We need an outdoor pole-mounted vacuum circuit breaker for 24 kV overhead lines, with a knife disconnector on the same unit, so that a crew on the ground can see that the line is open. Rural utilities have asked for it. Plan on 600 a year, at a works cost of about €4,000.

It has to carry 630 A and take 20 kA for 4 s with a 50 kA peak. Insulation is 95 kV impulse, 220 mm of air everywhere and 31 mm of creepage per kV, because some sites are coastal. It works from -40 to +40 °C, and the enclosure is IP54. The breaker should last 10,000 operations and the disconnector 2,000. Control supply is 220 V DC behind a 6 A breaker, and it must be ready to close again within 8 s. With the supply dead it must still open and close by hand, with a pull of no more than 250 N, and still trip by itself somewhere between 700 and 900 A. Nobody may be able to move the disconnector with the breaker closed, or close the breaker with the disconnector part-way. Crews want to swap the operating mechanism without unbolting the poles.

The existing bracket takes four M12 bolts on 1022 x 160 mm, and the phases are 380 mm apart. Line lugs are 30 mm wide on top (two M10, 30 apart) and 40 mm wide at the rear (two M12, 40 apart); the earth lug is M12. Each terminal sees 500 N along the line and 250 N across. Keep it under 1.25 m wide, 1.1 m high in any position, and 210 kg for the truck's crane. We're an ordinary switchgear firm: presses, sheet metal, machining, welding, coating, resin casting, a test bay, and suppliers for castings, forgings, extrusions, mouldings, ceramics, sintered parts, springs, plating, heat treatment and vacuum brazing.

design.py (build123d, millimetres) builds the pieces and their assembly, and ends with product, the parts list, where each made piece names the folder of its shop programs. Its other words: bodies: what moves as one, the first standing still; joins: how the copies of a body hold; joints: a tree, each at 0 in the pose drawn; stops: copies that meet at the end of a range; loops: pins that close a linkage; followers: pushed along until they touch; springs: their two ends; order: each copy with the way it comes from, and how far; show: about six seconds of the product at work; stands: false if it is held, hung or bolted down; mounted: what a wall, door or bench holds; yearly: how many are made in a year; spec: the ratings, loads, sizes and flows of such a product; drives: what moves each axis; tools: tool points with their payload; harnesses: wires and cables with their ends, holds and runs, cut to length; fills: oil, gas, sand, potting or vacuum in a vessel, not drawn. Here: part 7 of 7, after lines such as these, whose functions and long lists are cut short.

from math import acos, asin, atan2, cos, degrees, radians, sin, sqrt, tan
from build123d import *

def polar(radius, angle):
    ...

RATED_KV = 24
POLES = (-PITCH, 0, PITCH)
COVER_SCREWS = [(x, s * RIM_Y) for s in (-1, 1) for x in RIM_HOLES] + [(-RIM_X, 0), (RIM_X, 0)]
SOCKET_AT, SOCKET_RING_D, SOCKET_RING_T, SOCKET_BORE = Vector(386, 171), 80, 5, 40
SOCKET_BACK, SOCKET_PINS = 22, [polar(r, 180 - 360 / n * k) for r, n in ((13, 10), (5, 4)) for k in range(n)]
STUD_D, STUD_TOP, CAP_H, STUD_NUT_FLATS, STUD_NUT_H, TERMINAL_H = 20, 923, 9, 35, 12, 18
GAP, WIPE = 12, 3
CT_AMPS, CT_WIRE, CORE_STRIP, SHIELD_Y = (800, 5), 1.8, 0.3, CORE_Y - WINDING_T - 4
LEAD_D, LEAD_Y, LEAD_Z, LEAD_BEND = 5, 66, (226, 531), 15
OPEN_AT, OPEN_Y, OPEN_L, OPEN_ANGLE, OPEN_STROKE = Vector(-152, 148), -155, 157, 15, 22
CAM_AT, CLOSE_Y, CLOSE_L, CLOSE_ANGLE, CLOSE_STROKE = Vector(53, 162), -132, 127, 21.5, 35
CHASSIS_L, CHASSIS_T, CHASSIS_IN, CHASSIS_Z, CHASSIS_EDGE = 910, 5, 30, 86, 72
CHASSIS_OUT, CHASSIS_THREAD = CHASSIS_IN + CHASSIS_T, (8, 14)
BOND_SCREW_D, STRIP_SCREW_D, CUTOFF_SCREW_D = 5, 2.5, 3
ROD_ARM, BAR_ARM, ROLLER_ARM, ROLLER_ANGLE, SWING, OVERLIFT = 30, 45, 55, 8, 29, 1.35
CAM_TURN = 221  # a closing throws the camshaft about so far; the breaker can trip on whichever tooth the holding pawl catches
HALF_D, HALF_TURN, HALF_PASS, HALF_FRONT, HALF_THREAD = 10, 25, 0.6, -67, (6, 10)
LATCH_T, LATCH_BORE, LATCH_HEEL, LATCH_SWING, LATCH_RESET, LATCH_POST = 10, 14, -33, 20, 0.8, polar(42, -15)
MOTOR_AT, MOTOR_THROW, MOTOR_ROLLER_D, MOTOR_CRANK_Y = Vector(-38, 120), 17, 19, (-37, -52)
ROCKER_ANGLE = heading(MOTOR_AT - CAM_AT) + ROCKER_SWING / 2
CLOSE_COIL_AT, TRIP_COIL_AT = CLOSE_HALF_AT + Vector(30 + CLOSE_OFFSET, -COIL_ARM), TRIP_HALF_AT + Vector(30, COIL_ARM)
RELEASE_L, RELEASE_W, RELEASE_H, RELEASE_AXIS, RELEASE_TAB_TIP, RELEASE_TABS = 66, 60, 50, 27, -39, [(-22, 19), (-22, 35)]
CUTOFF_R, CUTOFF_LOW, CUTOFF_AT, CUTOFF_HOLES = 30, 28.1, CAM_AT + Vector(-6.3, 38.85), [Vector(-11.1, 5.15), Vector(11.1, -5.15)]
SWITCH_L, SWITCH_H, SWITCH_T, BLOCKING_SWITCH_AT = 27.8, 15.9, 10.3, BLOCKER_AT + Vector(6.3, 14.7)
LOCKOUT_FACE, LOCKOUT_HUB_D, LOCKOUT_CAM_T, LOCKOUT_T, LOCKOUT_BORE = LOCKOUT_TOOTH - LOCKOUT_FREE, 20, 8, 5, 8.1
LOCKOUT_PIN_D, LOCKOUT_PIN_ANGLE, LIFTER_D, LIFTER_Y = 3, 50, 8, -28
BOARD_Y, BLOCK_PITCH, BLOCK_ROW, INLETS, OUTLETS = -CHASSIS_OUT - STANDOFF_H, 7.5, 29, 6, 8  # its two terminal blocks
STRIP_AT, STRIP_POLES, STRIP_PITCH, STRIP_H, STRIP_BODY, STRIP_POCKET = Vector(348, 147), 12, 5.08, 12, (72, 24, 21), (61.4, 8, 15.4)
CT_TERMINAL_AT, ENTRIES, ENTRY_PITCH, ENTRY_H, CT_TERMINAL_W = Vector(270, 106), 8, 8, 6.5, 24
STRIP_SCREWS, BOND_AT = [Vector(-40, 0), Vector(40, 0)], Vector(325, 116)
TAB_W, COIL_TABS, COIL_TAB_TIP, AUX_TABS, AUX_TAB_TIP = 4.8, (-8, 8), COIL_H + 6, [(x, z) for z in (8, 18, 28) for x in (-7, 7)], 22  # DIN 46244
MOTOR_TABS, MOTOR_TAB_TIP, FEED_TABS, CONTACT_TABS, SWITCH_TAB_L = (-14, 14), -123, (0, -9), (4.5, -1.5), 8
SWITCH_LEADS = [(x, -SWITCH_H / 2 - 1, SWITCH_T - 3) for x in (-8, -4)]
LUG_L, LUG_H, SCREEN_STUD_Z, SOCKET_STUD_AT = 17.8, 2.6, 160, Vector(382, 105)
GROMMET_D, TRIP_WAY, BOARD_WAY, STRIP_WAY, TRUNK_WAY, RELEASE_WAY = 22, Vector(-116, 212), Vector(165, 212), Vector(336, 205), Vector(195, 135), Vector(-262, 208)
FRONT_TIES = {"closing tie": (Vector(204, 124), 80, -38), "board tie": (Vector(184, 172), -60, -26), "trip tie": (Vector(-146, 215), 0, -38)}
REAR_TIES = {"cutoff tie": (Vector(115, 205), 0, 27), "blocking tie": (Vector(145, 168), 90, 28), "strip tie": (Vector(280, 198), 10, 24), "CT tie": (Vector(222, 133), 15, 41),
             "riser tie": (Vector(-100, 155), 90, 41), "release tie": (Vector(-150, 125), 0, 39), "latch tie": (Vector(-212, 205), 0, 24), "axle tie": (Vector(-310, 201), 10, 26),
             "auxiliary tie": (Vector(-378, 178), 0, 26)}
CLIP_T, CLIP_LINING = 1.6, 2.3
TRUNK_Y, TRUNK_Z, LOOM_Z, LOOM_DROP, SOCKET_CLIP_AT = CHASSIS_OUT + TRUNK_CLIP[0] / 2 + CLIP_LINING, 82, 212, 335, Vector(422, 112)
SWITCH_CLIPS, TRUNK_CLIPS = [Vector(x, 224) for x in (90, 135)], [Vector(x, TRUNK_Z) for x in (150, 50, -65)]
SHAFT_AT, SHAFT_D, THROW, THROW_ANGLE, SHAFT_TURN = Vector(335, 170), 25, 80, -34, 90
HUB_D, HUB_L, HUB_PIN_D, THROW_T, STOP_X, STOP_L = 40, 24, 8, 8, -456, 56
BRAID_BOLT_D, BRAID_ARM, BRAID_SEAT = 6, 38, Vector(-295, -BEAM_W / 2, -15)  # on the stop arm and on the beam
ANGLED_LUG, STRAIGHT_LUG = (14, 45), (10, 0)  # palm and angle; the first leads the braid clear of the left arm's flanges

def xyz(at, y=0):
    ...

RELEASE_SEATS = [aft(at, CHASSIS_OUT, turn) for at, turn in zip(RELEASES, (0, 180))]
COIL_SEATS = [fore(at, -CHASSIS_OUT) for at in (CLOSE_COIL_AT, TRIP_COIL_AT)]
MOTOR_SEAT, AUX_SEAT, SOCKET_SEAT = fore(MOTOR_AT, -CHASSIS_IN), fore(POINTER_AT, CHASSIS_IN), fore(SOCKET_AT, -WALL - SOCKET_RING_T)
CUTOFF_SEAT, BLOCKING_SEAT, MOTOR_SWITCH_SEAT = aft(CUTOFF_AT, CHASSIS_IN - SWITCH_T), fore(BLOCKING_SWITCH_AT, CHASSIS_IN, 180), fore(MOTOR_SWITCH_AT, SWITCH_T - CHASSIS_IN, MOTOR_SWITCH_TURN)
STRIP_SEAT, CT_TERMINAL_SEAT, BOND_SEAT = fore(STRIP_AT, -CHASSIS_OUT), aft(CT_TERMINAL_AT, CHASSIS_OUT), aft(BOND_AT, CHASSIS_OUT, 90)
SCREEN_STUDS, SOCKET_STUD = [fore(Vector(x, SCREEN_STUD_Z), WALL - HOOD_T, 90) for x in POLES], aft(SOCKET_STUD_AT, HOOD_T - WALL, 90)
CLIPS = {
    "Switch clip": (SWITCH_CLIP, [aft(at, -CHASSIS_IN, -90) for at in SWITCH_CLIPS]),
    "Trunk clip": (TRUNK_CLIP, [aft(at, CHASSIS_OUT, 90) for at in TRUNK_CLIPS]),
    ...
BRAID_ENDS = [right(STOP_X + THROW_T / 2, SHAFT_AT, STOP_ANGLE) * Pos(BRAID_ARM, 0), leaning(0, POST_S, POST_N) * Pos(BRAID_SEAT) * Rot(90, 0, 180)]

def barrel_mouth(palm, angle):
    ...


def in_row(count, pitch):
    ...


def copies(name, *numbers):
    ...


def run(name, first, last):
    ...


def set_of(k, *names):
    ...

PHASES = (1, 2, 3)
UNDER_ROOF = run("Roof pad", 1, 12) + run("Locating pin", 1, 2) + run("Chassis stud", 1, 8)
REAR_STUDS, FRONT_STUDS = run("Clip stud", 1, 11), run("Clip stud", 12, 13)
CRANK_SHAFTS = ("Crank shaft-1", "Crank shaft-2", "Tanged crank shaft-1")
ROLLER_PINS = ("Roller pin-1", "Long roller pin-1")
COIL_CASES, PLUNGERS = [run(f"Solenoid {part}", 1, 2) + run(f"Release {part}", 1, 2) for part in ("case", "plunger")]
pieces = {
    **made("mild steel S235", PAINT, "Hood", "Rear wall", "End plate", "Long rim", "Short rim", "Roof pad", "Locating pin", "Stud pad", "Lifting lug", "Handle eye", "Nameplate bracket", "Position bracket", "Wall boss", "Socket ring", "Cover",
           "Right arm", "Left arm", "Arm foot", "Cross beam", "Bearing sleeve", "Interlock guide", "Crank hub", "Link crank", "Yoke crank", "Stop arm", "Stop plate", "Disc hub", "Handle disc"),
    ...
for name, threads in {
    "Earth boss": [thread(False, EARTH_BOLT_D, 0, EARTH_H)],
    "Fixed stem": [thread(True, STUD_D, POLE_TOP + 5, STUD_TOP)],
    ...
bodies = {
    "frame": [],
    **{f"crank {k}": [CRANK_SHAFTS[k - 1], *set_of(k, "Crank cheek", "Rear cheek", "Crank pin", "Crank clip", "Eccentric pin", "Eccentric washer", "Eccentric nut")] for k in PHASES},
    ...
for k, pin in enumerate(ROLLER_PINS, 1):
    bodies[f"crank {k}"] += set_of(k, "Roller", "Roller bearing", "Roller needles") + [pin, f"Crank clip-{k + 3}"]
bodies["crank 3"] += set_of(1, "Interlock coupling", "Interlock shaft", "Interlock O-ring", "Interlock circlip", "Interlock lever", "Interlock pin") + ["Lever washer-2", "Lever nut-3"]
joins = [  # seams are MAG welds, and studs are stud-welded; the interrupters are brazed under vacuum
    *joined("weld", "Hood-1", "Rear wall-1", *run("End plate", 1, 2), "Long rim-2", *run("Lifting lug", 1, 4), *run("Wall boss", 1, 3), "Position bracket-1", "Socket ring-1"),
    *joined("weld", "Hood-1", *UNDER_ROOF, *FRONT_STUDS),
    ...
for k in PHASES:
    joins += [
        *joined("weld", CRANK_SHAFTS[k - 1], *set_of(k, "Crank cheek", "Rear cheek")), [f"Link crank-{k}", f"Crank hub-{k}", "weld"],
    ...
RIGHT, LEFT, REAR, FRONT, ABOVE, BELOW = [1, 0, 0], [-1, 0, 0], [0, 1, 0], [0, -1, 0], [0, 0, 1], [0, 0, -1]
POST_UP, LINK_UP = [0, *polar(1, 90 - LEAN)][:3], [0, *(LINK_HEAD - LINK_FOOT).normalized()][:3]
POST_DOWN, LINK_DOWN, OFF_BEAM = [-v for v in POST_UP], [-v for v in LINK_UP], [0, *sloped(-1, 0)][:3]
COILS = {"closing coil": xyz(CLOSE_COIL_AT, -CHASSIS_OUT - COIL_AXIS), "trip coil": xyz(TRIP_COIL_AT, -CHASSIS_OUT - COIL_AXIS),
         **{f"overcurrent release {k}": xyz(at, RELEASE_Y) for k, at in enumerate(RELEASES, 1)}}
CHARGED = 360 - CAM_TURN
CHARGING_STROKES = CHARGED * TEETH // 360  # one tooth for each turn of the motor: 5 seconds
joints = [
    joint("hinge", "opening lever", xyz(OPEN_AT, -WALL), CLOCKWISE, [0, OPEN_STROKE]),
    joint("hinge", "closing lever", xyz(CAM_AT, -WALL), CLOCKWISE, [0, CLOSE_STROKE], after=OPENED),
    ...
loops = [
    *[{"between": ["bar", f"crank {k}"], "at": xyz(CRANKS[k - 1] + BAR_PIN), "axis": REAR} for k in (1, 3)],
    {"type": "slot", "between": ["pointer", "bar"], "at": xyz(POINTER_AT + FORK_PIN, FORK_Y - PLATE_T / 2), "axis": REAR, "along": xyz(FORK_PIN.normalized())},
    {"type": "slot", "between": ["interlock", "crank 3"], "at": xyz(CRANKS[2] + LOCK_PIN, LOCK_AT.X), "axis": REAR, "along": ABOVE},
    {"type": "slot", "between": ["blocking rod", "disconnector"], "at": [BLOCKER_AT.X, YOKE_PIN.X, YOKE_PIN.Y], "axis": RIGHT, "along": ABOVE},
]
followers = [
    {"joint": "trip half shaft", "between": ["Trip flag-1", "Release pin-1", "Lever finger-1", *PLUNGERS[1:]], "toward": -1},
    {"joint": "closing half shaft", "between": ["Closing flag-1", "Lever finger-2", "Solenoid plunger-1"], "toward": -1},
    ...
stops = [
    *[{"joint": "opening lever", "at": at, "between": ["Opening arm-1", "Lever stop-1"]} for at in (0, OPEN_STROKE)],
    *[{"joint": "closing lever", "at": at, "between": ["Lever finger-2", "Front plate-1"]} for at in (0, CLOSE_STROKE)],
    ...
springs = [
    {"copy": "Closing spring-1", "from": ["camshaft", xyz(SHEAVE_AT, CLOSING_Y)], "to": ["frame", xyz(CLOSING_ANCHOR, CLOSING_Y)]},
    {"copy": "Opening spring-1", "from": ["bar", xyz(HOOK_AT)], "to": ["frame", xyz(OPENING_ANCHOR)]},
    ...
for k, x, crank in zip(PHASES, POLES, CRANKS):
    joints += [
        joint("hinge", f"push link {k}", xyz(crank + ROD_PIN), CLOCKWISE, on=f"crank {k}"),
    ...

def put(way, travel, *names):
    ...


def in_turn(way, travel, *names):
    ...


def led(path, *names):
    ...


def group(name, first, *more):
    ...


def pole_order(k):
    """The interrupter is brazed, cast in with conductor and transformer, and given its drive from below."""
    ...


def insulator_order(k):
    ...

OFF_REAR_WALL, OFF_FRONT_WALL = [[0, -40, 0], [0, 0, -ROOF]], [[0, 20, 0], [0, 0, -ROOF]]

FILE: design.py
box_order = [
    *[group(f"handle {k}", f"Handle-{k}", put(ways[0], 40, f"Handle eye-{2 * k - 1}"), put(ways[1], 40, f"Handle eye-{2 * k}")) for k, ways in ((1, (REAR, FRONT)), (2, (FRONT, REAR)))],
    *[group(f"stud pad {k}", f"Stud pad-{k}", put(FRONT, 50, *run("Frame stud", first, first + 1))) for k, first in ((1, 3), (2, 1))],
    group("rear wall", "Rear wall-1", put(FRONT, 40, "@stud pad 1", "@stud pad 2", *REAR_STUDS)),
    {"put": ["Hood-1"]}, put(BELOW, 220, *UNDER_ROOF), put(REAR, 40, *FRONT_STUDS), put(REAR, 40, "@rear wall"), put(BELOW, 40, *run("Long rim", 1, 2)),
    *in_turn(RIGHT, 40, "End plate-1", "Nameplate bracket-1", "@handle 1"), *in_turn(LEFT, 40, "End plate-2", "Earth boss-1", "@handle 2"), put(BELOW, 60, *run("Short rim", 1, 2)),
    put(ABOVE, 20, *run("Lifting lug", 1, 4)), put(FRONT, 20, *run("Wall boss", 1, 3), "Position bracket-1", "Socket ring-1"), put(REAR, 20, "Bearing sleeve-3"),
    *[group(f"wall bush {k}", f"Wall bush-{k}", put(REAR, 30, f"Bush gasket-{k}")) for k in (1, 2, 3)],
    put(FRONT, 50, "@wall bush 1", "@wall bush 2", "@wall bush 3", "Position plate-1", "Breather-1"), put(FRONT, 40, *run("Plate rivet", 5, 8)),
    put(REAR, 40, "Frame bush-3", "Rod grommet-1"), put(RIGHT, 20, "Nameplate-1"), put(RIGHT, 20, *run("Plate rivet", 1, 4)),
    *in_turn(LEFT, 30, "Earth washer-1", "Earth bolt-1"), put(ABOVE, 30, *run("Cup guide", 1, 3)), put(ABOVE, 30, *run("Cup guide screw", 1, 6)),
]
mechanism_order = [
    *[group(f"crank {k}", CRANK_SHAFTS[k - 1], put(FRONT, 50, f"Crank cheek-{k}"), put(REAR, 60, f"Rear cheek-{k}")) for k in PHASES],
    *[group(f"{seat} {k}", f"{seat}-{k}", put(REAR, 20, *set_of(k, f"{place} bearing", f"{place} needles")))
      for seat, place, numbers in (("Roller", "Roller", (1, 2)), ("Bearing housing", "Cam", (1, 2)), ("Spring sheave", "Sheave", (1,))) for k in numbers],
    group("linkage", "Drive bar-1", put(FRONT, 30, "Fork pin-1"), put(ABOVE, 30, "Hook post-1"), *in_turn(ABOVE, 60, "@crank 1", "@crank 2", "@crank 3", "@Roller 1", "@Roller 2"),
          put(REAR, 40, *run("Crank pin", 1, 3), *ROLLER_PINS), put(BELOW, 20, *run("Crank clip", 1, 5))),
    group("camshaft", "Camshaft-1", *in_turn(REAR, 20, "Spring crank-1", "@Spring sheave 1", "Sheave washer-1", "Sheave circlip-1")),
    group("buffer", "Buffer block-1", put(RIGHT, 70, "Buffer body-1", "Buffer rod-1"), put(RIGHT, 60, "Buffer nut-1")),
    group("prop", "Latch prop-1", put(FRONT, 20, "Spring post-17")),
    group("latch", "Trip latch-1", put(FRONT, 30, "Spring post-7", "Latch bush-1"), put(BELOW, 40, "@prop"), put(REAR, 40, "Prop pin-1", "Stop dowel-1"), put(BELOW, 8, "Link clip-8")),
    *[group(f"pawl {k}", f"Pawl-{k}", put(way, 20, f"Spring post-{k}")) for k, way in zip(PHASES, (REAR, FRONT, REAR))],
    *[group(name, f"{name}-1", put(REAR, 30, f"Spring post-{post}")) for name, post in (("Closing flag", 4), ("Trip flag", 5), ("Lockout lever", 19))],
    group("front plate", "Front plate-1", put(REAR, 30, *run("Crank bush", 4, 6), *run("Spring post", 14, 16), *copies("Spring post", 18, 20), *run("Grommet", 4, 6)),
          put(FRONT, 50, *run("Spring post", 10, 13), "Pawl pin-2", "Pawl stud-1", "Pointer bush-1", "Lever stop-1"),
          put(FRONT, 20, *copies("Half shaft bush", 1, 3)), *in_turn(REAR, 30, "Pawl nut-1", "Chassis washer-17", "Chassis bolt-17", "@Bearing housing 2", "Pawl washer-2", "@Lockout lever"),
          put(BELOW, 15, "Pawl clip-4"), put(REAR, 30, "Pawl spring-5"), put(REAR, 30, "Motor switch-1", "Motor button-1"), put(REAR, 30, *run("Cutoff screw", 5, 6)),
          put(REAR, 30, *run("Switch clip", 1, 2)), put(REAR, 30, *run("Clip screw", 1, 2))),
    group("rocker", "Rocker-1", put(REAR, 30, "Pawl pin-1", *copies("Spring post", 6, 8)), put(FRONT, 30, "@pawl 1"), put(BELOW, 20, "Pawl clip-1"), put(REAR, 20, "Pawl spring-1"),
          put(FRONT, 40, "Ratchet wheel-1"), put(REAR, 20, "Rocker circlip-1")),
    group("closing arm", "Closing arm-1", put(REAR, 20, "Lever finger-2"), put(FRONT, 30, "Hand pawl pin-1", "Spring post-9"), *in_turn(REAR, 30, "Pawl washer-1", "@pawl 2"),
          put(ABOVE, 20, "Pawl clip-2"), put(FRONT, 20, "Pawl spring-2")),
    group("opening arm", "Opening arm-1", put(REAR, 20, "Lever finger-1")),
    group("mechanism", "Rear plate-1", put(FRONT, 20, *run("Crank bush", 1, 3), "Latch axle-1", *run("Spacer", 1, 5), "Grooved spacer-1"), *in_turn(FRONT, 70, "@Bearing housing 1", "Spring anchor-1", "@buffer"),
          put(REAR, 50, *run("Chassis washer", 1, 7), *copies("Half shaft bush", 2, 4)), put(REAR, 50, *run("Chassis bolt", 1, 7), "Stop screw-1"),
          put(FRONT, 70, *run("Grommet", 1, 3)), put(FRONT, 70, "Cutoff switch-1", "Cutoff button-1"), put(FRONT, 70, "Blocking switch-1", "Blocking button-1"), put(FRONT, 80, *run("Cutoff screw", 1, 4)),
          put(REAR, 130, "@camshaft"), put(xyz(polar(1, -CAM_TURN)), 20, "Cam key-1"), put(FRONT, 120, "Cutoff cam-1"),
          put(FRONT, 70, "Auxiliary switch-1", "Auxiliary rotor-1"), put(REAR, 50, *run("Auxiliary screw", 1, 2)),
          put(FRONT, 140, "@linkage", "Closing cam-1"),  # together, since the cam runs between the cheeks of the middle crank
          put(FRONT, 70, "Latch sleeve-1"), put(FRONT, 140, "Cam sleeve-1", "@latch"), put(FRONT, 50, "Latch sleeve-2", "Pointer fork-1"), put(BELOW, 80, "Opening spring-1"),
          put(FRONT, 70, "@front plate"), put(FRONT, 60, *run("Chassis washer", 8, 16)), put(FRONT, 60, *run("Chassis bolt", 8, 16)),
          put(FRONT, 60, *run("Pawl spring", 3, 4), "Trip spring-1", "Return spring-1"), put(BELOW, 100, "Latch spring-1"), put(ABOVE, 100, "Prop spring-1"), put(REAR, 50, "Closing spring-1"),
          led([xyz(polar(25, LOCKOUT_FACE + 90)), [0, 0, 12], [0, 12, 0], [0, 0, 78]], "Lockout cam-1"), *in_turn(FRONT, 150, "Trip half shaft-1", "Closing half shaft-1"), put(xyz(polar(1, LOCKOUT_PIN_ANGLE)), 110, "Lockout pin-1"),
          put(BELOW, 15, *copies("Half shaft clip", 1, 3)), put(ABOVE, 15, *copies("Half shaft clip", 2, 4)), put(BELOW, 100, "Release pin-1"),
          put(FRONT, 140, "@Closing flag", "@Trip flag"), put(FRONT, 30, *run("Flag washer", 1, 2)), put(FRONT, 30, *run("Flag nut", 1, 2)),
          *[put(way, travel, *pair) for (way, travel), *pair in zip(2 * [(RIGHT, 5)] + 2 * [(REAR, 60)], COIL_CASES, PLUNGERS)], put(FRONT, 50, *run("Solenoid screw", 1, 4)), put(REAR, 70, *run("Solenoid screw", 5, 12)),
          put(REAR, 150, "Motor case-1", "Motor shaft-1"), put(FRONT, 50, *run("Motor screw", 1, 4)), *in_turn(FRONT, 50, "Motor crank-1", "Motor roller-1", "Roller screw-1"),
          put(xyz(polar(1, ROCKER_ANGLE - 90)), 15, "Motor set screw-1"),
          put(FRONT, 50, "@pawl 3"), put(BELOW, 15, "Pawl clip-3"), put(FRONT, 60, "@rocker"), put(xyz(polar(1, 90 - CAM_TURN)), 130, "Ratchet pin-1"), *in_turn(FRONT, 60, "@closing arm", "@opening arm"),
          put(REAR, 8, "Return spring-2", "Latch spring-2"), put(FRONT, 50, "Terminal strip-1"), put(FRONT, 50, *run("Strip screw", 1, 2)),
          put(REAR, 50, "CT terminal-1"), put(REAR, 50, *run("Strip screw", 3, 4)), *in_turn(REAR, 50, "Earth lug-1", "Lug washer-1", "Earth screw-1"),
          put(FRONT, 50, *run("Board standoff", 1, 4)), put(FRONT, 50, "Control board-1"), put(FRONT, 50, *run("Board screw", 1, 4)),
          put(REAR, 50, *run("Trunk clip", 1, 3)), put(REAR, 50, *run("Clip screw", 3, 5))),
]
disconnector_order = [
    *[step for k in PHASES for step in insulator_order(k)],
    group("stop arm", "Stop arm-1", put(RIGHT, 30, "Crank hub-4")),
    group("yoke crank", "Yoke crank-1", put(RIGHT, 20, "Crank hub-5")),
    group("blocking rod", "Blocking rod-1", *in_turn(REAR, 40, "Yoke nut-1", "Yoke-1")),
    group("sector", "Disc hub-1", put(LEFT, 30, "Interlock sector-1")),
    group("disconnector shaft", "Disconnector shaft-1", *in_turn(RIGHT, 80, "@sector", "Handle disc-1")),
    group("disconnector", "Cross beam-1", put(RIGHT, 60, "Right arm-1"), put(LEFT, 60, "Left arm-1"), put(POST_UP, 20, *run("Lifting lug", 5, 6)),
          put(LEFT, 60, "Arm foot-1", "Bearing sleeve-1", "Interlock guide-1"), put(RIGHT, 60, "Arm foot-2", "Bearing sleeve-2"), put(RIGHT, 60, "Stop plate-1"),
          put(OFF_BEAM, 20, *run("Braid stud", 1, 2)),
          put(RIGHT, 30, "Frame bush-1"), put(LEFT, 30, "Frame bush-2"), *in_turn(LEFT, 60, *run("Guide bush", 1, 2)), put(RIGHT, 100, "Interlock rod-1"),
          *in_turn(ABOVE, 150, "@link crank 1", "@link crank 2", "@link crank 3", "@yoke crank"), put(RIGHT, 20, "@stop arm"),
          put(RIGHT, 1100, "@disconnector shaft"), put(LEFT, 30, "Set collar-1"), put(REAR, 20, "Collar screw-1"), put([0, *polar(1, THROW_ANGLE + 90)][:3], 60, *run("Hub pin", 1, 5)),
          *in_turn(RIGHT, 30, "Angled lug-1", "Braid washer-1", "Braid bolt-1"), *in_turn(OFF_BEAM, 20, "Braid lug-1", "Braid clip-1", *run("Braid nut", 1, 2)),
          *in_turn(POST_UP, 30, "@post 1", "@post 2", "@post 3"), put(POST_DOWN, 60, *run("Post washer", 1, 6)), put(POST_DOWN, 70, *run("Post bolt", 1, 6))),
    group("interlock lever", "Interlock lever-1", put(REAR, 20, "Interlock pin-1")), *in_turn(REAR, 100, "@interlock lever", "Lever washer-2", "Lever nut-3"),
    *in_turn(REAR, 200, "@blocking rod", "@disconnector"),
    *[led([[0, 30, 0], [inward, 0, 0], [0, 0, -200]], *run("Frame nut", k, k + 1)) for k, inward in ((1, 31), (3, -120))],
    *in_turn(LINK_UP, 60, "@link 1", "@link 2", "@link 3"), put(RIGHT, 40, *run("Blade", 1, 3)), *in_turn(LEFT, 40, "@left blade 1", "@left blade 2", "@left blade 3"),
    *in_turn(POST_UP, 60, "@tip cover 1", "@tip cover 2", "@tip cover 3"),
    put(RIGHT, 20, *run("Hinge washer", 1, 3)), put(RIGHT, 40, *run("Link pin", 1, 7), *run("Hinge disc spring", 1, 3), *run("Jaw spring", 1, 3)), put(ABOVE, 12, *run("Link clip", 1, 7)),
    put(RIGHT, 40, *run("Hinge disc spring", 7, 9)), put(RIGHT, 50, *run("Hinge bolt", 1, 3), *run("Spring seat", 1, 3)), put(RIGHT, 110, *run("Jaw bolt", 1, 3)),
    put(LEFT, 40, *run("Hinge washer", 4, 6)), put(LEFT, 60, *run("Hinge disc spring", 4, 6), *run("Jaw spring", 4, 6)), put(LEFT, 40, *run("Hinge disc spring", 10, 12)),
    put(LEFT, 40, *run("Hinge nut", 1, 3), *run("Spring seat", 4, 6)), put(LEFT, 40, *run("Jaw nut", 1, 3)),
]
order = [
    *box_order,
    *[step for k in PHASES for step in pole_order(k)],
    *mechanism_order,
    *in_turn(ABOVE, 200, "@pole 1", "@pole 2", "@pole 3"), put(BELOW, 220, *run("Pole washer", 1, 12)), put(BELOW, 240, *run("Pole bolt", 1, 12)),
    led(OFF_REAR_WALL, *run("Screen lug", 1, 3)), led(OFF_REAR_WALL, *run("Screen nut", 1, 3)),
    led(OFF_REAR_WALL, *run("Lead clip", 1, 3), *run("Loom clip", 1, 5)), led(OFF_REAR_WALL, *run("Clip nut", 1, 8)),
    led([[0, 0, -18], [1, 0, -26], [-4.5, 0, -16], [0, 0, -210]], "@mechanism"), put(BELOW, 220, *run("Chassis nut", 1, 2), *run("Chassis nut", 4, 7)),
    *[led([[0, 0, -12], [0, aside, 0], [0, 0, -210]], f"Chassis nut-{k}") for k, aside in ((3, -26), (8, 26))],  # over strip and tang, with a crowfoot spanner
    *[led([[-4, 0, 0], [0, 0, -120]], *run(f"Eccentric {name}", 1, 3)) for name in ("washer", "nut")], led([[0, 63, 0], [0, 0, -120]], *copies("Eccentric pin", 1, 3)),
    led([[0, 81, 0], [0, 0, -52], [0, -10, 0], [0, 0, -68]], "Eccentric pin-2"), put(REAR, 40, "Motor plug-1"),  # the pin goes in behind the trunk
    *in_turn(FRONT, 50, "Socket gasket-1", "Control socket-1"), put(FRONT, 40, *run("Socket screw", 1, 4)),
    *[led(OFF_FRONT_WALL, name) for name in ("Bonding lug-1", "Bonding nut-1", "Socket clip-1", "Clip nut-9")], put(BELOW, 120, "Interlock coupling-1"),
    *[group(f"wall shaft {k}", f"{name} shaft-1", put(REAR, 150, f"Shaft O-ring-{k}")) for k, name in enumerate(("Pointer", "Opening", "Closing"), 1)],
    group("wall shaft 4", "Interlock shaft-1", put(FRONT, 150, "Interlock O-ring-1")),
    *in_turn(FRONT, 160, "@wall shaft 1", "@wall shaft 2", "@wall shaft 3"), put(REAR, 100, "@wall shaft 4"), put(BELOW, 150, *run("Shaft circlip", 1, 3), *run("Arm clip", 1, 2)),
    led([[0, 0, -32], [0, -20, 0], [0, 0, -80]], "Interlock circlip-1"),
    put(FRONT, 40, *run("Bush washer", 1, 6)), put(FRONT, 40, *run("Bush screw", 1, 6)),
    *[group(name, f"{name}-1", put(REAR, 20, f"Lever hub-{k}")) for k, name in enumerate(("Opening lever", "Closing lever"), 1)],
    put(FRONT, 40, "Pointer-1", "@Opening lever", "@Closing lever", "Socket cap-1"), put(FRONT, 30, "Pointer washer-1", "Lock washer-1", "Lever washer-1", *run("Lever tag", 1, 2)),
    put(FRONT, 30, "Pointer screw-1", *run("Lever nut", 1, 2), *run("Tag rivet", 1, 4)),
    *disconnector_order,
    group("cover", "Cover-1", put(BELOW, 20, "Breather-2")),
    put(BELOW, 60, "Cover gasket-1"), put(BELOW, 60, *run("Gasket spacer", 1, len(COVER_SCREWS))), put(BELOW, 60, "@cover"), put(BELOW, 60, *run("Cover bolt", 1, len(COVER_SCREWS))),
]


def point_on(seat, *at):
    return list((seat * Pos(*at)).position)


def near(at, x, z, y):
    """A point so far from a place in the mechanism, at y."""
    return xyz(at + Vector(x, z), y)


def terminals(by, on, out, seat, pins, **more):
    """Single wire ends on a unit. Its pins are given by name, in its own frame."""
    places = {str(name): point_on(seat, *at) for name, at in pins}
    return {"on": on, "by": by, "at": [sum(v) / len(places) for v in zip(*places.values())], "out": out, "pins": places, **more}


def strip_clamps(*poles):
    row = in_row(STRIP_POLES, STRIP_PITCH)
    return terminals("ferrule", "Terminal strip-1", ABOVE, STRIP_SEAT, [(k, (row[k - 1], STRIP_BODY[1] / 2, STRIP_H)) for k in poles], amps=12)


def ct_entries(out, *entries, **more):
    row = in_row(ENTRIES, ENTRY_PITCH)
    return terminals("ferrule", "CT terminal-1", out, CT_TERMINAL_SEAT, [(k, (row[k - 1], -out[2] * CT_TERMINAL_W / 2, ENTRY_H)) for k in entries], amps=24, **more)


def lug_end(lug, on, d, mouth):
    return {"on": on, "drawn": lug, "by": f"ring M{d}", "at": point_on(mouth), "out": list(Plane(mouth).z_dir)}


def clipped(*names):
    return {f"{name.lower()} {k}": {"by": f"{name}-{k}", "at": point_on(seat, 0, 0, CLIPS[name][0][0] / 2 + CLIP_LINING), "along": list(Plane(seat).y_dir)}
            for name in names for k, seat in enumerate(CLIPS[name][1], 1)}


def tied(plate, ties):
    return {name: {"tie": plate, "at": xyz(at, y), "along": xyz(polar(1, way))} for name, (at, way, y) in ties.items()}


def breakout(at, along):
    return {"at": at, "along": along}


def covered(cover, *via):
    return {"via": list(via), "cover": cover}


# Main circuit: 24 kV 630 A from the line, through top terminal, interrupter, foil link, side conductor, blades and line pad.
# Control supply: 220 V DC, 2 A, from the controller's battery and its breaker of 6 A at most, through pins 1 and 2 of the socket and the plug-in strip to the board's J1.
# The controller's trip and close contacts lie on pins 3 to 6. The poles of the board's J2 feed:
#   1, 2    the charging motor (0.4 A), through a fuse, the motor switch, which is made while the closing half shaft rests, and the cut-off switch
#   3, 4    the trip coil (1 A), through the auxiliary contact that is made while the breaker is closed
#   5, 6    in series: the auxiliary contact that is made while it is open, the cut-off switch's contact that is made while the spring is charged,
#           and the blocking switch, which is made at both ends of the blades' travel. The anti-pumping relay lies across the three,
#           and bars a second closing on one command, or a late one on a command that came too early
#   7, 8    the closing coil (1 A), through a fuse and those contacts
# Signals: the third auxiliary contact gives the position to pins 8 and 9. Pin 10 tells that the spring is not yet charged: the motor's feed loops through its pole in a twin ferrule.
# Measuring: 3.9 A at 630 A from each current transformer to the lower entries of the CT terminal. Each entry takes one wire:
#   1, 2  overcurrent release 1      3, 4  overcurrent release 2      5 to 8  their common point, earthed once, on the chassis
#   The outer transformers each lie across one release, and the middle one across both: 800 A in any phase trips.
#   Pins 11, 12 and 14 lie across the releases, so that a controller can shunt them during an inrush; pulling a plug opens no secondary.
# Earth: pin 7 and each transformer's screen go to weld studs of their own on the box. A braid bonds the disconnector's shaft, which runs in polymer bushes, to its frame.
#   The studs and the seats of all lugs are masked from the powder.
# Wires are fine-stranded, for 450/750 V, and marked with their net at both ends. Ties are heat-stabilised, and sleeves are glass braid with silicone.
RED, BLUE, GREY, SWITCH_LEAD = "1.5 mm2 red", "1.5 mm2 blue", "1.5 mm2 grey", "0.75 mm2 red"  # the thin leads lie behind the 1 A fuses
SHUNT_WIRE, RELEASE_WIRE, EARTH_WIRE = "2.5 mm2 black", "2.5 mm2 silicone black", "2.5 mm2 green-yellow"  # the releases run warm
CT_CORES, SCREEN_TAIL = ("1.5 mm2 PTFE black", "1.5 mm2 PTFE white"), "1.5 mm2 PTFE green-yellow"  # the last is the screen, twisted up and sleeved
SPADE, FLAG, LUG_MOUTH = f"spade {TAB_W}", f"flag {TAB_W}", Pos(LUG_L, 0, LUG_H) * Rot(0, 90, 0)
SUPPLY_AMPS, MOTOR_AMPS, COIL_AMPS, SIGNAL_AMPS, SECONDARY_AMPS = 2, 0.4, 1, 0.1, CT_AMPS[1]
# The strip's poles from the left: net, pin of the socket, wire, amps
STRIP_NETS = [("CLOSE_IN", 6, RED, COIL_AMPS), ("TRIP", 5, RED, COIL_AMPS), ("PLUS", 4, RED, COIL_AMPS), ("PLUS", 3, RED, COIL_AMPS), ("PLUS", 2, RED, SUPPLY_AMPS), ("MINUS", 1, BLUE, SUPPLY_AMPS),
              ("POSITION_IN", 8, GREY, SIGNAL_AMPS), ("POSITION", 9, GREY, SIGNAL_AMPS), ("CHARGING", 10, GREY, SIGNAL_AMPS),
              ("CT_A", 11, SHUNT_WIRE, SECONDARY_AMPS), ("CT_N", 12, SHUNT_WIRE, SECONDARY_AMPS), ("CT_B", 14, SHUNT_WIRE, SECONDARY_AMPS)]
ENTRY_NETS = dict(enumerate(2 * ["CT_A"] + 2 * ["CT_B"] + 4 * ["CT_N"], 1))

# The first three harnesses are laid wire by wire on the bench, and go into the box with the mechanism
earth_harness = {
    "name": "CT earth", "after": "Earth lug-1",
    "ends": {"CT": ct_entries(ABOVE, ENTRIES), "chassis": lug_end("Earth lug-1", "Rear plate-1", BOND_SCREW_D, BOND_SEAT * LUG_MOUTH)},
    "runs": [["CT", 52, near(BOND_AT, -14, 30, 40), "chassis"]],
    "wires": [["PE", f"CT.{ENTRIES}", "chassis.1", EARTH_WIRE]],
}
board_harness = {
    "name": "Board feed", "after": "Board screw-4",
    "ends": {"board": {"board": "Control board-1", "ref": "J1"}, "strip": strip_clamps(*range(1, INLETS + 1))},
    "runs": [["board", 60, near(STRIP_AT, -28, 37, -54), "strip"]],
    "wires": [[net, f"strip.{k}", f"board.{k}", size, amps] for k, (net, _, size, amps) in enumerate(STRIP_NETS[:INLETS], 1)],
}
mechanism_harness = {
    "name": "Mechanism", "after": "Board screw-4",
    "ends": {
        "board": {"board": "Control board-1", "ref": "J2"},
        "strip": strip_clamps(*range(INLETS + 1, STRIP_POLES + 1)),
        "CT": ct_entries(ABOVE, *range(1, ENTRIES)),
        **{name: terminals(FLAG, case, out, seat, enumerate([(x, out[2] * TAB_W / 2, COIL_TAB_TIP) for x in COIL_TABS], 1)) for name, case, out, seat in zip(COILS, COIL_CASES, (BELOW, ABOVE), COIL_SEATS)},
        **{f"release {k}": terminals(SPADE, f"Release case-{k}", out, seat, enumerate([(RELEASE_TAB_TIP, *at) for at in RELEASE_TABS], 1)) for k, out, seat in zip((1, 2), (LEFT, RIGHT), RELEASE_SEATS)},
        # The motor's flags would not pass the rim: they go on through the hole in the rear wall
        "motor": terminals(FLAG, "Motor case-1", BELOW, MOTOR_SEAT, enumerate([(x, -TAB_W / 2, MOTOR_TAB_TIP) for x in MOTOR_TABS], 1), after="Eccentric pin-2"),
        "auxiliary": terminals(SPADE, "Auxiliary switch-1", ABOVE, AUX_SEAT, zip((11, 12, 23, 24, 33, 34), [(x, AUX_TAB_TIP, z) for x, z in AUX_TABS])),
        "cutoff in": terminals(FLAG, "Cutoff switch-1", FRONT, CUTOFF_SEAT, zip((11, 23), [(x, -SWITCH_H / 2 - SWITCH_TAB_L, (SWITCH_T - TAB_W) / 2) for x in FEED_TABS])),
        "cutoff out": terminals(SPADE, "Cutoff switch-1", RIGHT, CUTOFF_SEAT, zip((12, 24), [(SWITCH_L / 2 + SWITCH_TAB_L, y, SWITCH_T / 2) for y in CONTACT_TABS])),
        **{name.lower(): terminals("lead", f"{name}-1", list(-Plane(seat).y_dir), seat, enumerate(SWITCH_LEADS, 1)) for name, seat in (("Motor switch", MOTOR_SWITCH_SEAT), ("Blocking switch", BLOCKING_SEAT))},
    },

    "holds": {
        **clipped("Switch clip", "Trunk clip"), **tied("Front plate-1", FRONT_TIES), **tied("Rear plate-1", REAR_TIES),
        "switch fork": breakout(near(BOARD_WAY, 5, -18, -14), [2, -1, -2]),
        "strip fork": breakout(near(TRUNK_WAY, 5, 12, 0), [0, 1, -1]),
        "CT fork": breakout(near(TRUNK_WAY, -6, -23, 49), [-1, 0, -2]),
        "motor fork": breakout([MOTOR_AT.X + 18, TRUNK_Y, TRUNK_Z], LEFT),
        "riser fork": breakout(near(TRUNK_CLIPS[-1], -34, 26, TRUNK_Y), [-1, 0, 3]),
        "trip fork": breakout(xyz(TRIP_WAY, 20), FRONT),
        "release fork": breakout(near(RELEASE_WAY, 26, -2, 20), [-4, -1, 0]),
    },
    "runs": [
        ["board", 64, "closing tie", 88, near(CLOSE_COIL_AT, 30, -32, -58), "closing coil"],
        covered("ties", "board", 110, near(BOARD_WAY, 23, -20, -54), xyz(BOARD_WAY, -CHASSIS_OUT), "switch fork", 31, "board tie", 44, "strip fork",
                68, xyz(TRUNK_WAY, CHASSIS_IN), "CT fork"),
        ["motor switch", 39, near(SWITCH_CLIPS[0], -14, -12, -27), "switch clip 1", 45, "switch clip 2", 51, "switch fork"],  # over the closing lever's finger
        ["cutoff in", 86, near(CUTOFF_AT, 9, 20, 9), "cutoff tie", 74, "switch fork"],
        ["cutoff out", 36, "cutoff tie"],
        ["blocking switch", 37, "blocking tie", 66, "switch fork"],
        covered("spiral", "strip", 149, near(STRIP_WAY, 18, -10, -54), near(STRIP_WAY, 2, -2, -46), near(STRIP_WAY, -4, -2, -18), "strip tie", 110, near(TRUNK_WAY, 22, 40, 0), "strip fork"),
        ["CT", 56, "CT tie", 42, "CT fork"],
        covered("spiral", "CT fork", 54, "trunk clip 1", 100, "trunk clip 2", 70, "motor fork", 45, "trunk clip 3", 47, "riser fork"),  # under blocking rod, spring crank and motor
        ["motor fork", 78, near(MOTOR_AT, 2, -36, 75), "motor"],
        ["riser fork", 57, "release tie", 63, "release 2"],
        covered("ties", "riser fork", 48, "riser tie", 84, near(TRIP_WAY, 10, -15, 48), "trip fork", 103, near(TRIP_WAY, -30, -3, 10), "latch tie", 25, "release fork",
                75, "axle tie", 73, "auxiliary tie", 67, "auxiliary"),
        ["trip fork", 90, xyz(TRIP_WAY, -CHASSIS_OUT), "trip tie", 64, near(TRIP_COIL_AT, 10, 28, -60), "trip coil"],
        ["release fork", 100, xyz(RELEASE_WAY, CHASSIS_IN), near(RELEASE_WAY, 7, -4, 58), "release 1"],
    ],
    "wires": [
        ["MOTOR", "board.1", "motor switch.1", SWITCH_LEAD, MOTOR_AMPS],
        ["MOTOR_FREE", "motor switch.2", "cutoff in.23", SWITCH_LEAD, MOTOR_AMPS],
        ["CHARGING", "cutoff out.24", "strip.9", RED, MOTOR_AMPS],
        ["CHARGING", "strip.9", "motor.2", RED, MOTOR_AMPS],
        ["MINUS", "motor.1", "board.2", BLUE, MOTOR_AMPS],
        ["TRIP", "board.3", "auxiliary.23", RED, COIL_AMPS],
        ["TRIP_COIL", "auxiliary.24", "trip coil.1", RED, COIL_AMPS],
        ["MINUS", "trip coil.2", "board.4", BLUE, COIL_AMPS],
        ["CLOSE_FREE", "board.5", "auxiliary.11", RED, COIL_AMPS],
        ["CLOSE_OPEN", "auxiliary.12", "cutoff in.11", RED, COIL_AMPS],
        ["CLOSE_CHARGED", "cutoff out.12", "blocking switch.2", SWITCH_LEAD, COIL_AMPS],
        ["CLOSE_COIL", "blocking switch.1", "board.6", SWITCH_LEAD, COIL_AMPS],
        ["CLOSE_COIL", "board.7", "closing coil.2", RED, COIL_AMPS],
        ["MINUS", "closing coil.1", "board.8", BLUE, COIL_AMPS],
        ["POSITION_IN", "strip.7", "auxiliary.33", GREY, SIGNAL_AMPS],
        ["POSITION", "auxiliary.34", "strip.8", GREY, SIGNAL_AMPS],
        *[[ENTRY_NETS[entry], f"CT.{entry}", f"strip.{pole}", SHUNT_WIRE, SECONDARY_AMPS] for entry, pole in ((2, 10), (7, 11), (4, 12))],
        *[[ENTRY_NETS[entry], f"CT.{entry}", f"release {k}.{tab}", RELEASE_WIRE, SECONDARY_AMPS] for entry, k, tab in ((1, 1, 2), (5, 1, 1), (3, 2, 1), (6, 2, 2))],
    ],
}
# The transformers' own leads are clipped to the rear wall while the box is still empty
transformer_harness = {
    "name": "Transformers", "after": "Screen lug-3",
    "ends": {
        **{f"pole {k}": terminals("lead", f"CT lead-{k}", BELOW, Pos(x, LEAD_Y, LEAD_Z[0]), zip(("S1", "S2", "screen"), [polar(LEAD_D / 4, a) for a in (30, 150, 270)])) for k, x in zip(PHASES, POLES)},
        **{f"screen {k}": lug_end(f"Screen lug-{k}", f"Clip stud-{k}", 6, stud * LUG_MOUTH) for k, stud in zip(PHASES, SCREEN_STUDS)},
        "CT": ct_entries(BELOW, *range(1, 2 * len(POLES) + 1), after="Chassis nut-8"),
    },
    "holds": {**clipped("Lead clip", "Loom clip"), "sleeve end": breakout(near(CT_TERMINAL_AT, 10, -40, 54), [-2, -2, 1])},
    "runs": [
        *[[f"pole {k}", 69, [x, LEAD_Y + 18, SCREEN_STUD_Z + 40], f"screen {k}"] for k, x in zip(PHASES, POLES)],
        *[covered("sleeve", f"pole {k}", length, [x + aside, LEAD_Y + 19, LOOM_Z], clip)
          for k, x, (length, aside, clip) in zip(PHASES, POLES, ((82, 4, "lead clip 1"), (100, 4, "loom clip 1"), (95, -4, "loom clip 4")))],
        covered("sleeve", "lead clip 1", 130, "lead clip 2", 130, "lead clip 3", 140, "loom clip 1", 110, "loom clip 2", 110, "loom clip 3", 70, "loom clip 4", 50, "loom clip 5", 108, "sleeve end"),
        ["sleeve end", 36, "CT"],
    ],
    "wires": [
        *[[ENTRY_NETS[entry], f"pole {k}.{end}", f"CT.{entry}", core, SECONDARY_AMPS] for k, entries in zip(PHASES, ((1, 6), (2, 3), (5, 4))) for end, entry, core in zip(("S1", "S2"), entries, CT_CORES)],
        *[["PE", f"pole {k}.screen", f"screen {k}.1", SCREEN_TAIL] for k in PHASES],
    ],
}
# The socket's leads go in through its hole. The plug is screwed onto them under the open box, and pushed up into the strip
socket_harness = {
    "name": "Socket", "after": "Control socket-1",
    "ends": {
        "socket": terminals("lead", "Control socket-1", REAR, SOCKET_SEAT, enumerate([(at.X, at.Y, -SOCKET_BACK) for at in SOCKET_PINS], 1), amps=10),
        "plug": {"on": "Terminal strip-1", "by": f"pluggable {STRIP_PITCH} {STRIP_POLES}", "at": point_on(STRIP_SEAT, 0, -STRIP_BODY[1] / 2, STRIP_H), "out": BELOW, "row": RIGHT,
                 "fitted_in_place": True, "after": "Bonding nut-1"},
        "box": {**lug_end("Bonding lug-1", FRONT_STUDS[-1], 6, SOCKET_STUD * LUG_MOUTH), "after": "Bonding lug-1"},
    },
    "holds": clipped("Socket clip"),
    "runs": [
        covered("ties", "socket", 108, near(SOCKET_AT, 12, -3, -68), "socket clip 1", 150, near(STRIP_AT, 34, -73, -72), "plug"),
        ["socket", 95, near(SOCKET_AT, -10, -14, -72), "box"],
    ],
    "wires": [*[[net, f"socket.{pin}", f"plug.{k}", size, amps] for k, (net, pin, size, amps) in enumerate(STRIP_NETS, 1)], ["PE", "socket.7", "box.1", EARTH_WIRE]],
}
# Round tinned braid, which hangs in a loop for the shaft's quarter turn
braid_harness = {
    "name": "Shaft bond", "after": "Braid lug-1",
    "ends": {name: lug_end(lug, on, BRAID_BOLT_D, seat * barrel_mouth(*sizes))
             for name, lug, on, seat, sizes in zip(("shaft", "beam"), ("Angled lug-1", "Braid lug-1"), ("Stop arm-1", "Braid stud-1"), BRAID_ENDS, (ANGLED_LUG, STRAIGHT_LUG))},
    "holds": clipped("Braid clip"),
    "runs": [["shaft", 280, [STOP_X + 45, SHAFT_AT.X + 90, SHAFT_AT.Y - 100], [STOP_X + 45, SHAFT_AT.X + 150, SHAFT_AT.Y - 75], "braid clip 1", 27.2, "beam"]],
    "wires": [["PE", "shaft.1", "beam.1", "16 mm2 flex grey"]],
}
harnesses = [earth_harness, board_harness, mechanism_harness, transformer_harness, socket_harness, braid_harness]

product = {
    "name": "Outdoor pole-mounted vacuum circuit breaker 24 kV with disconnector",
    "yearly": 600,
    "pieces": pieces,
    "bodies": bodies,
    "joins": joins,
    "joints": joints,
    "loops": loops,
    "followers": followers,
    "stops": stops,
    "springs": springs,
    "harnesses": harnesses,
    "drives": [
        {"joint": "motor", "by": ["Motor case-1", "Motor shaft-1"], "rated": 2.7, "peak": 8, "speed": 660, "brake": False},
        *[{"joint": name, "by": by, "rated": 40, "peak": 60, "speed": 600, "brake": False} for name, *by in zip(COILS, COIL_CASES, PLUNGERS)],
    ],
    "tools": [{"on": "Top terminal-2", "at": [0, -55, STUD_TOP], "payload_kg": 30}],
    "fills": [{"in": f"Envelope-{k}", "of": "vacuum", "litres": 0.6} for k in PHASES],
    "stands": False,
    "mounted": run("End plate", 1, 2),  # their feet are bolted to the pole's bracket
    "order": order,
    "show": [
        {"move": {"opening lever": OPEN_STROKE}, "seconds": 0.5},
        {"move": {"trip latch": LATCH_SWING}, "seconds": 0.1},
        {"move": {"breaker": SWING}, "seconds": 0.3},
        {"move": {"trip latch": 0}, "seconds": 0.1},
        {"move": {"opening lever": 0}, "seconds": 0.2},
        {"move": {"disconnector": SHAFT_TURN}, "seconds": 1.4},
        {"move": {"motor": 360 * CHARGING_STROKES, "camshaft": CHARGED}, "seconds": 1.2, "steady": True},
        {"move": {"disconnector": 0}, "seconds": 1.4},
        {"move": {"closing lever": CLOSE_STROKE}, "seconds": 0.5},
        {"move": {"breaker": -OVERLIFT, "camshaft": CHARGED + 85}, "seconds": 0.3},
        {"move": {"camshaft": 360}, "seconds": 0.2},
        {"move": {"closing lever": 0, "breaker": 0}, "seconds": 0.3},
    ],
    "spec": {
        "volts": 1000 * RATED_KV, "amps": 630, "hz": 50, "ka": 20, "bil_kv": 95, "watts_lost": 180, "cooling": "AN", "ip": "IP54",
        "grams": 185000,
        "loads": [{"on": "Top terminal-2", "newtons": 500, "way": FRONT}, {"on": "Line pad-2", "newtons": 500, "way": REAR},  # the line's pull, along and across
                  {"on": "Top terminal-2", "newtons": 250, "way": RIGHT}, {"on": "Line pad-2", "newtons": 250, "way": RIGHT},
                  {"joint": "closing lever", "newtons": 250}, {"joint": "opening lever", "newtons": 250}, {"joint": "disconnector", "newton_metres": 150}],
        "work": [{"drive": "breaker", "by": "spring", "out": "contact 2", "travel": GAP},
                 {"drive": "opening lever", "by": "arm", "out": "trip half shaft", "travel": HALF_TURN},
                 {"drive": "trip coil", "by": "motor", "out": "trip half shaft", "travel": HALF_TURN, "newtons": 330, "rated": 40},  # N mm of friction under the latch
                 *[{"drive": f"overcurrent release {k}", "by": "motor", "out": "trip half shaft", "travel": HALF_TURN, "newtons": 330, "rated": 40} for k in (1, 2)],
                 {"drive": "closing coil", "by": "motor", "out": "closing half shaft", "travel": HALF_TURN, "newtons": 130, "rated": 40},
                 {"drive": "disconnector", "by": "arm", "out": "blade 2", "travel": 70}],
        "mates": [[name, "bar end 30"] for name in run("Top terminal", 1, 3)] + [[name, "bar end 40"] for name in run("Line pad", 1, 3)] + [["Earth boss-1", "M12"]],
    },
}
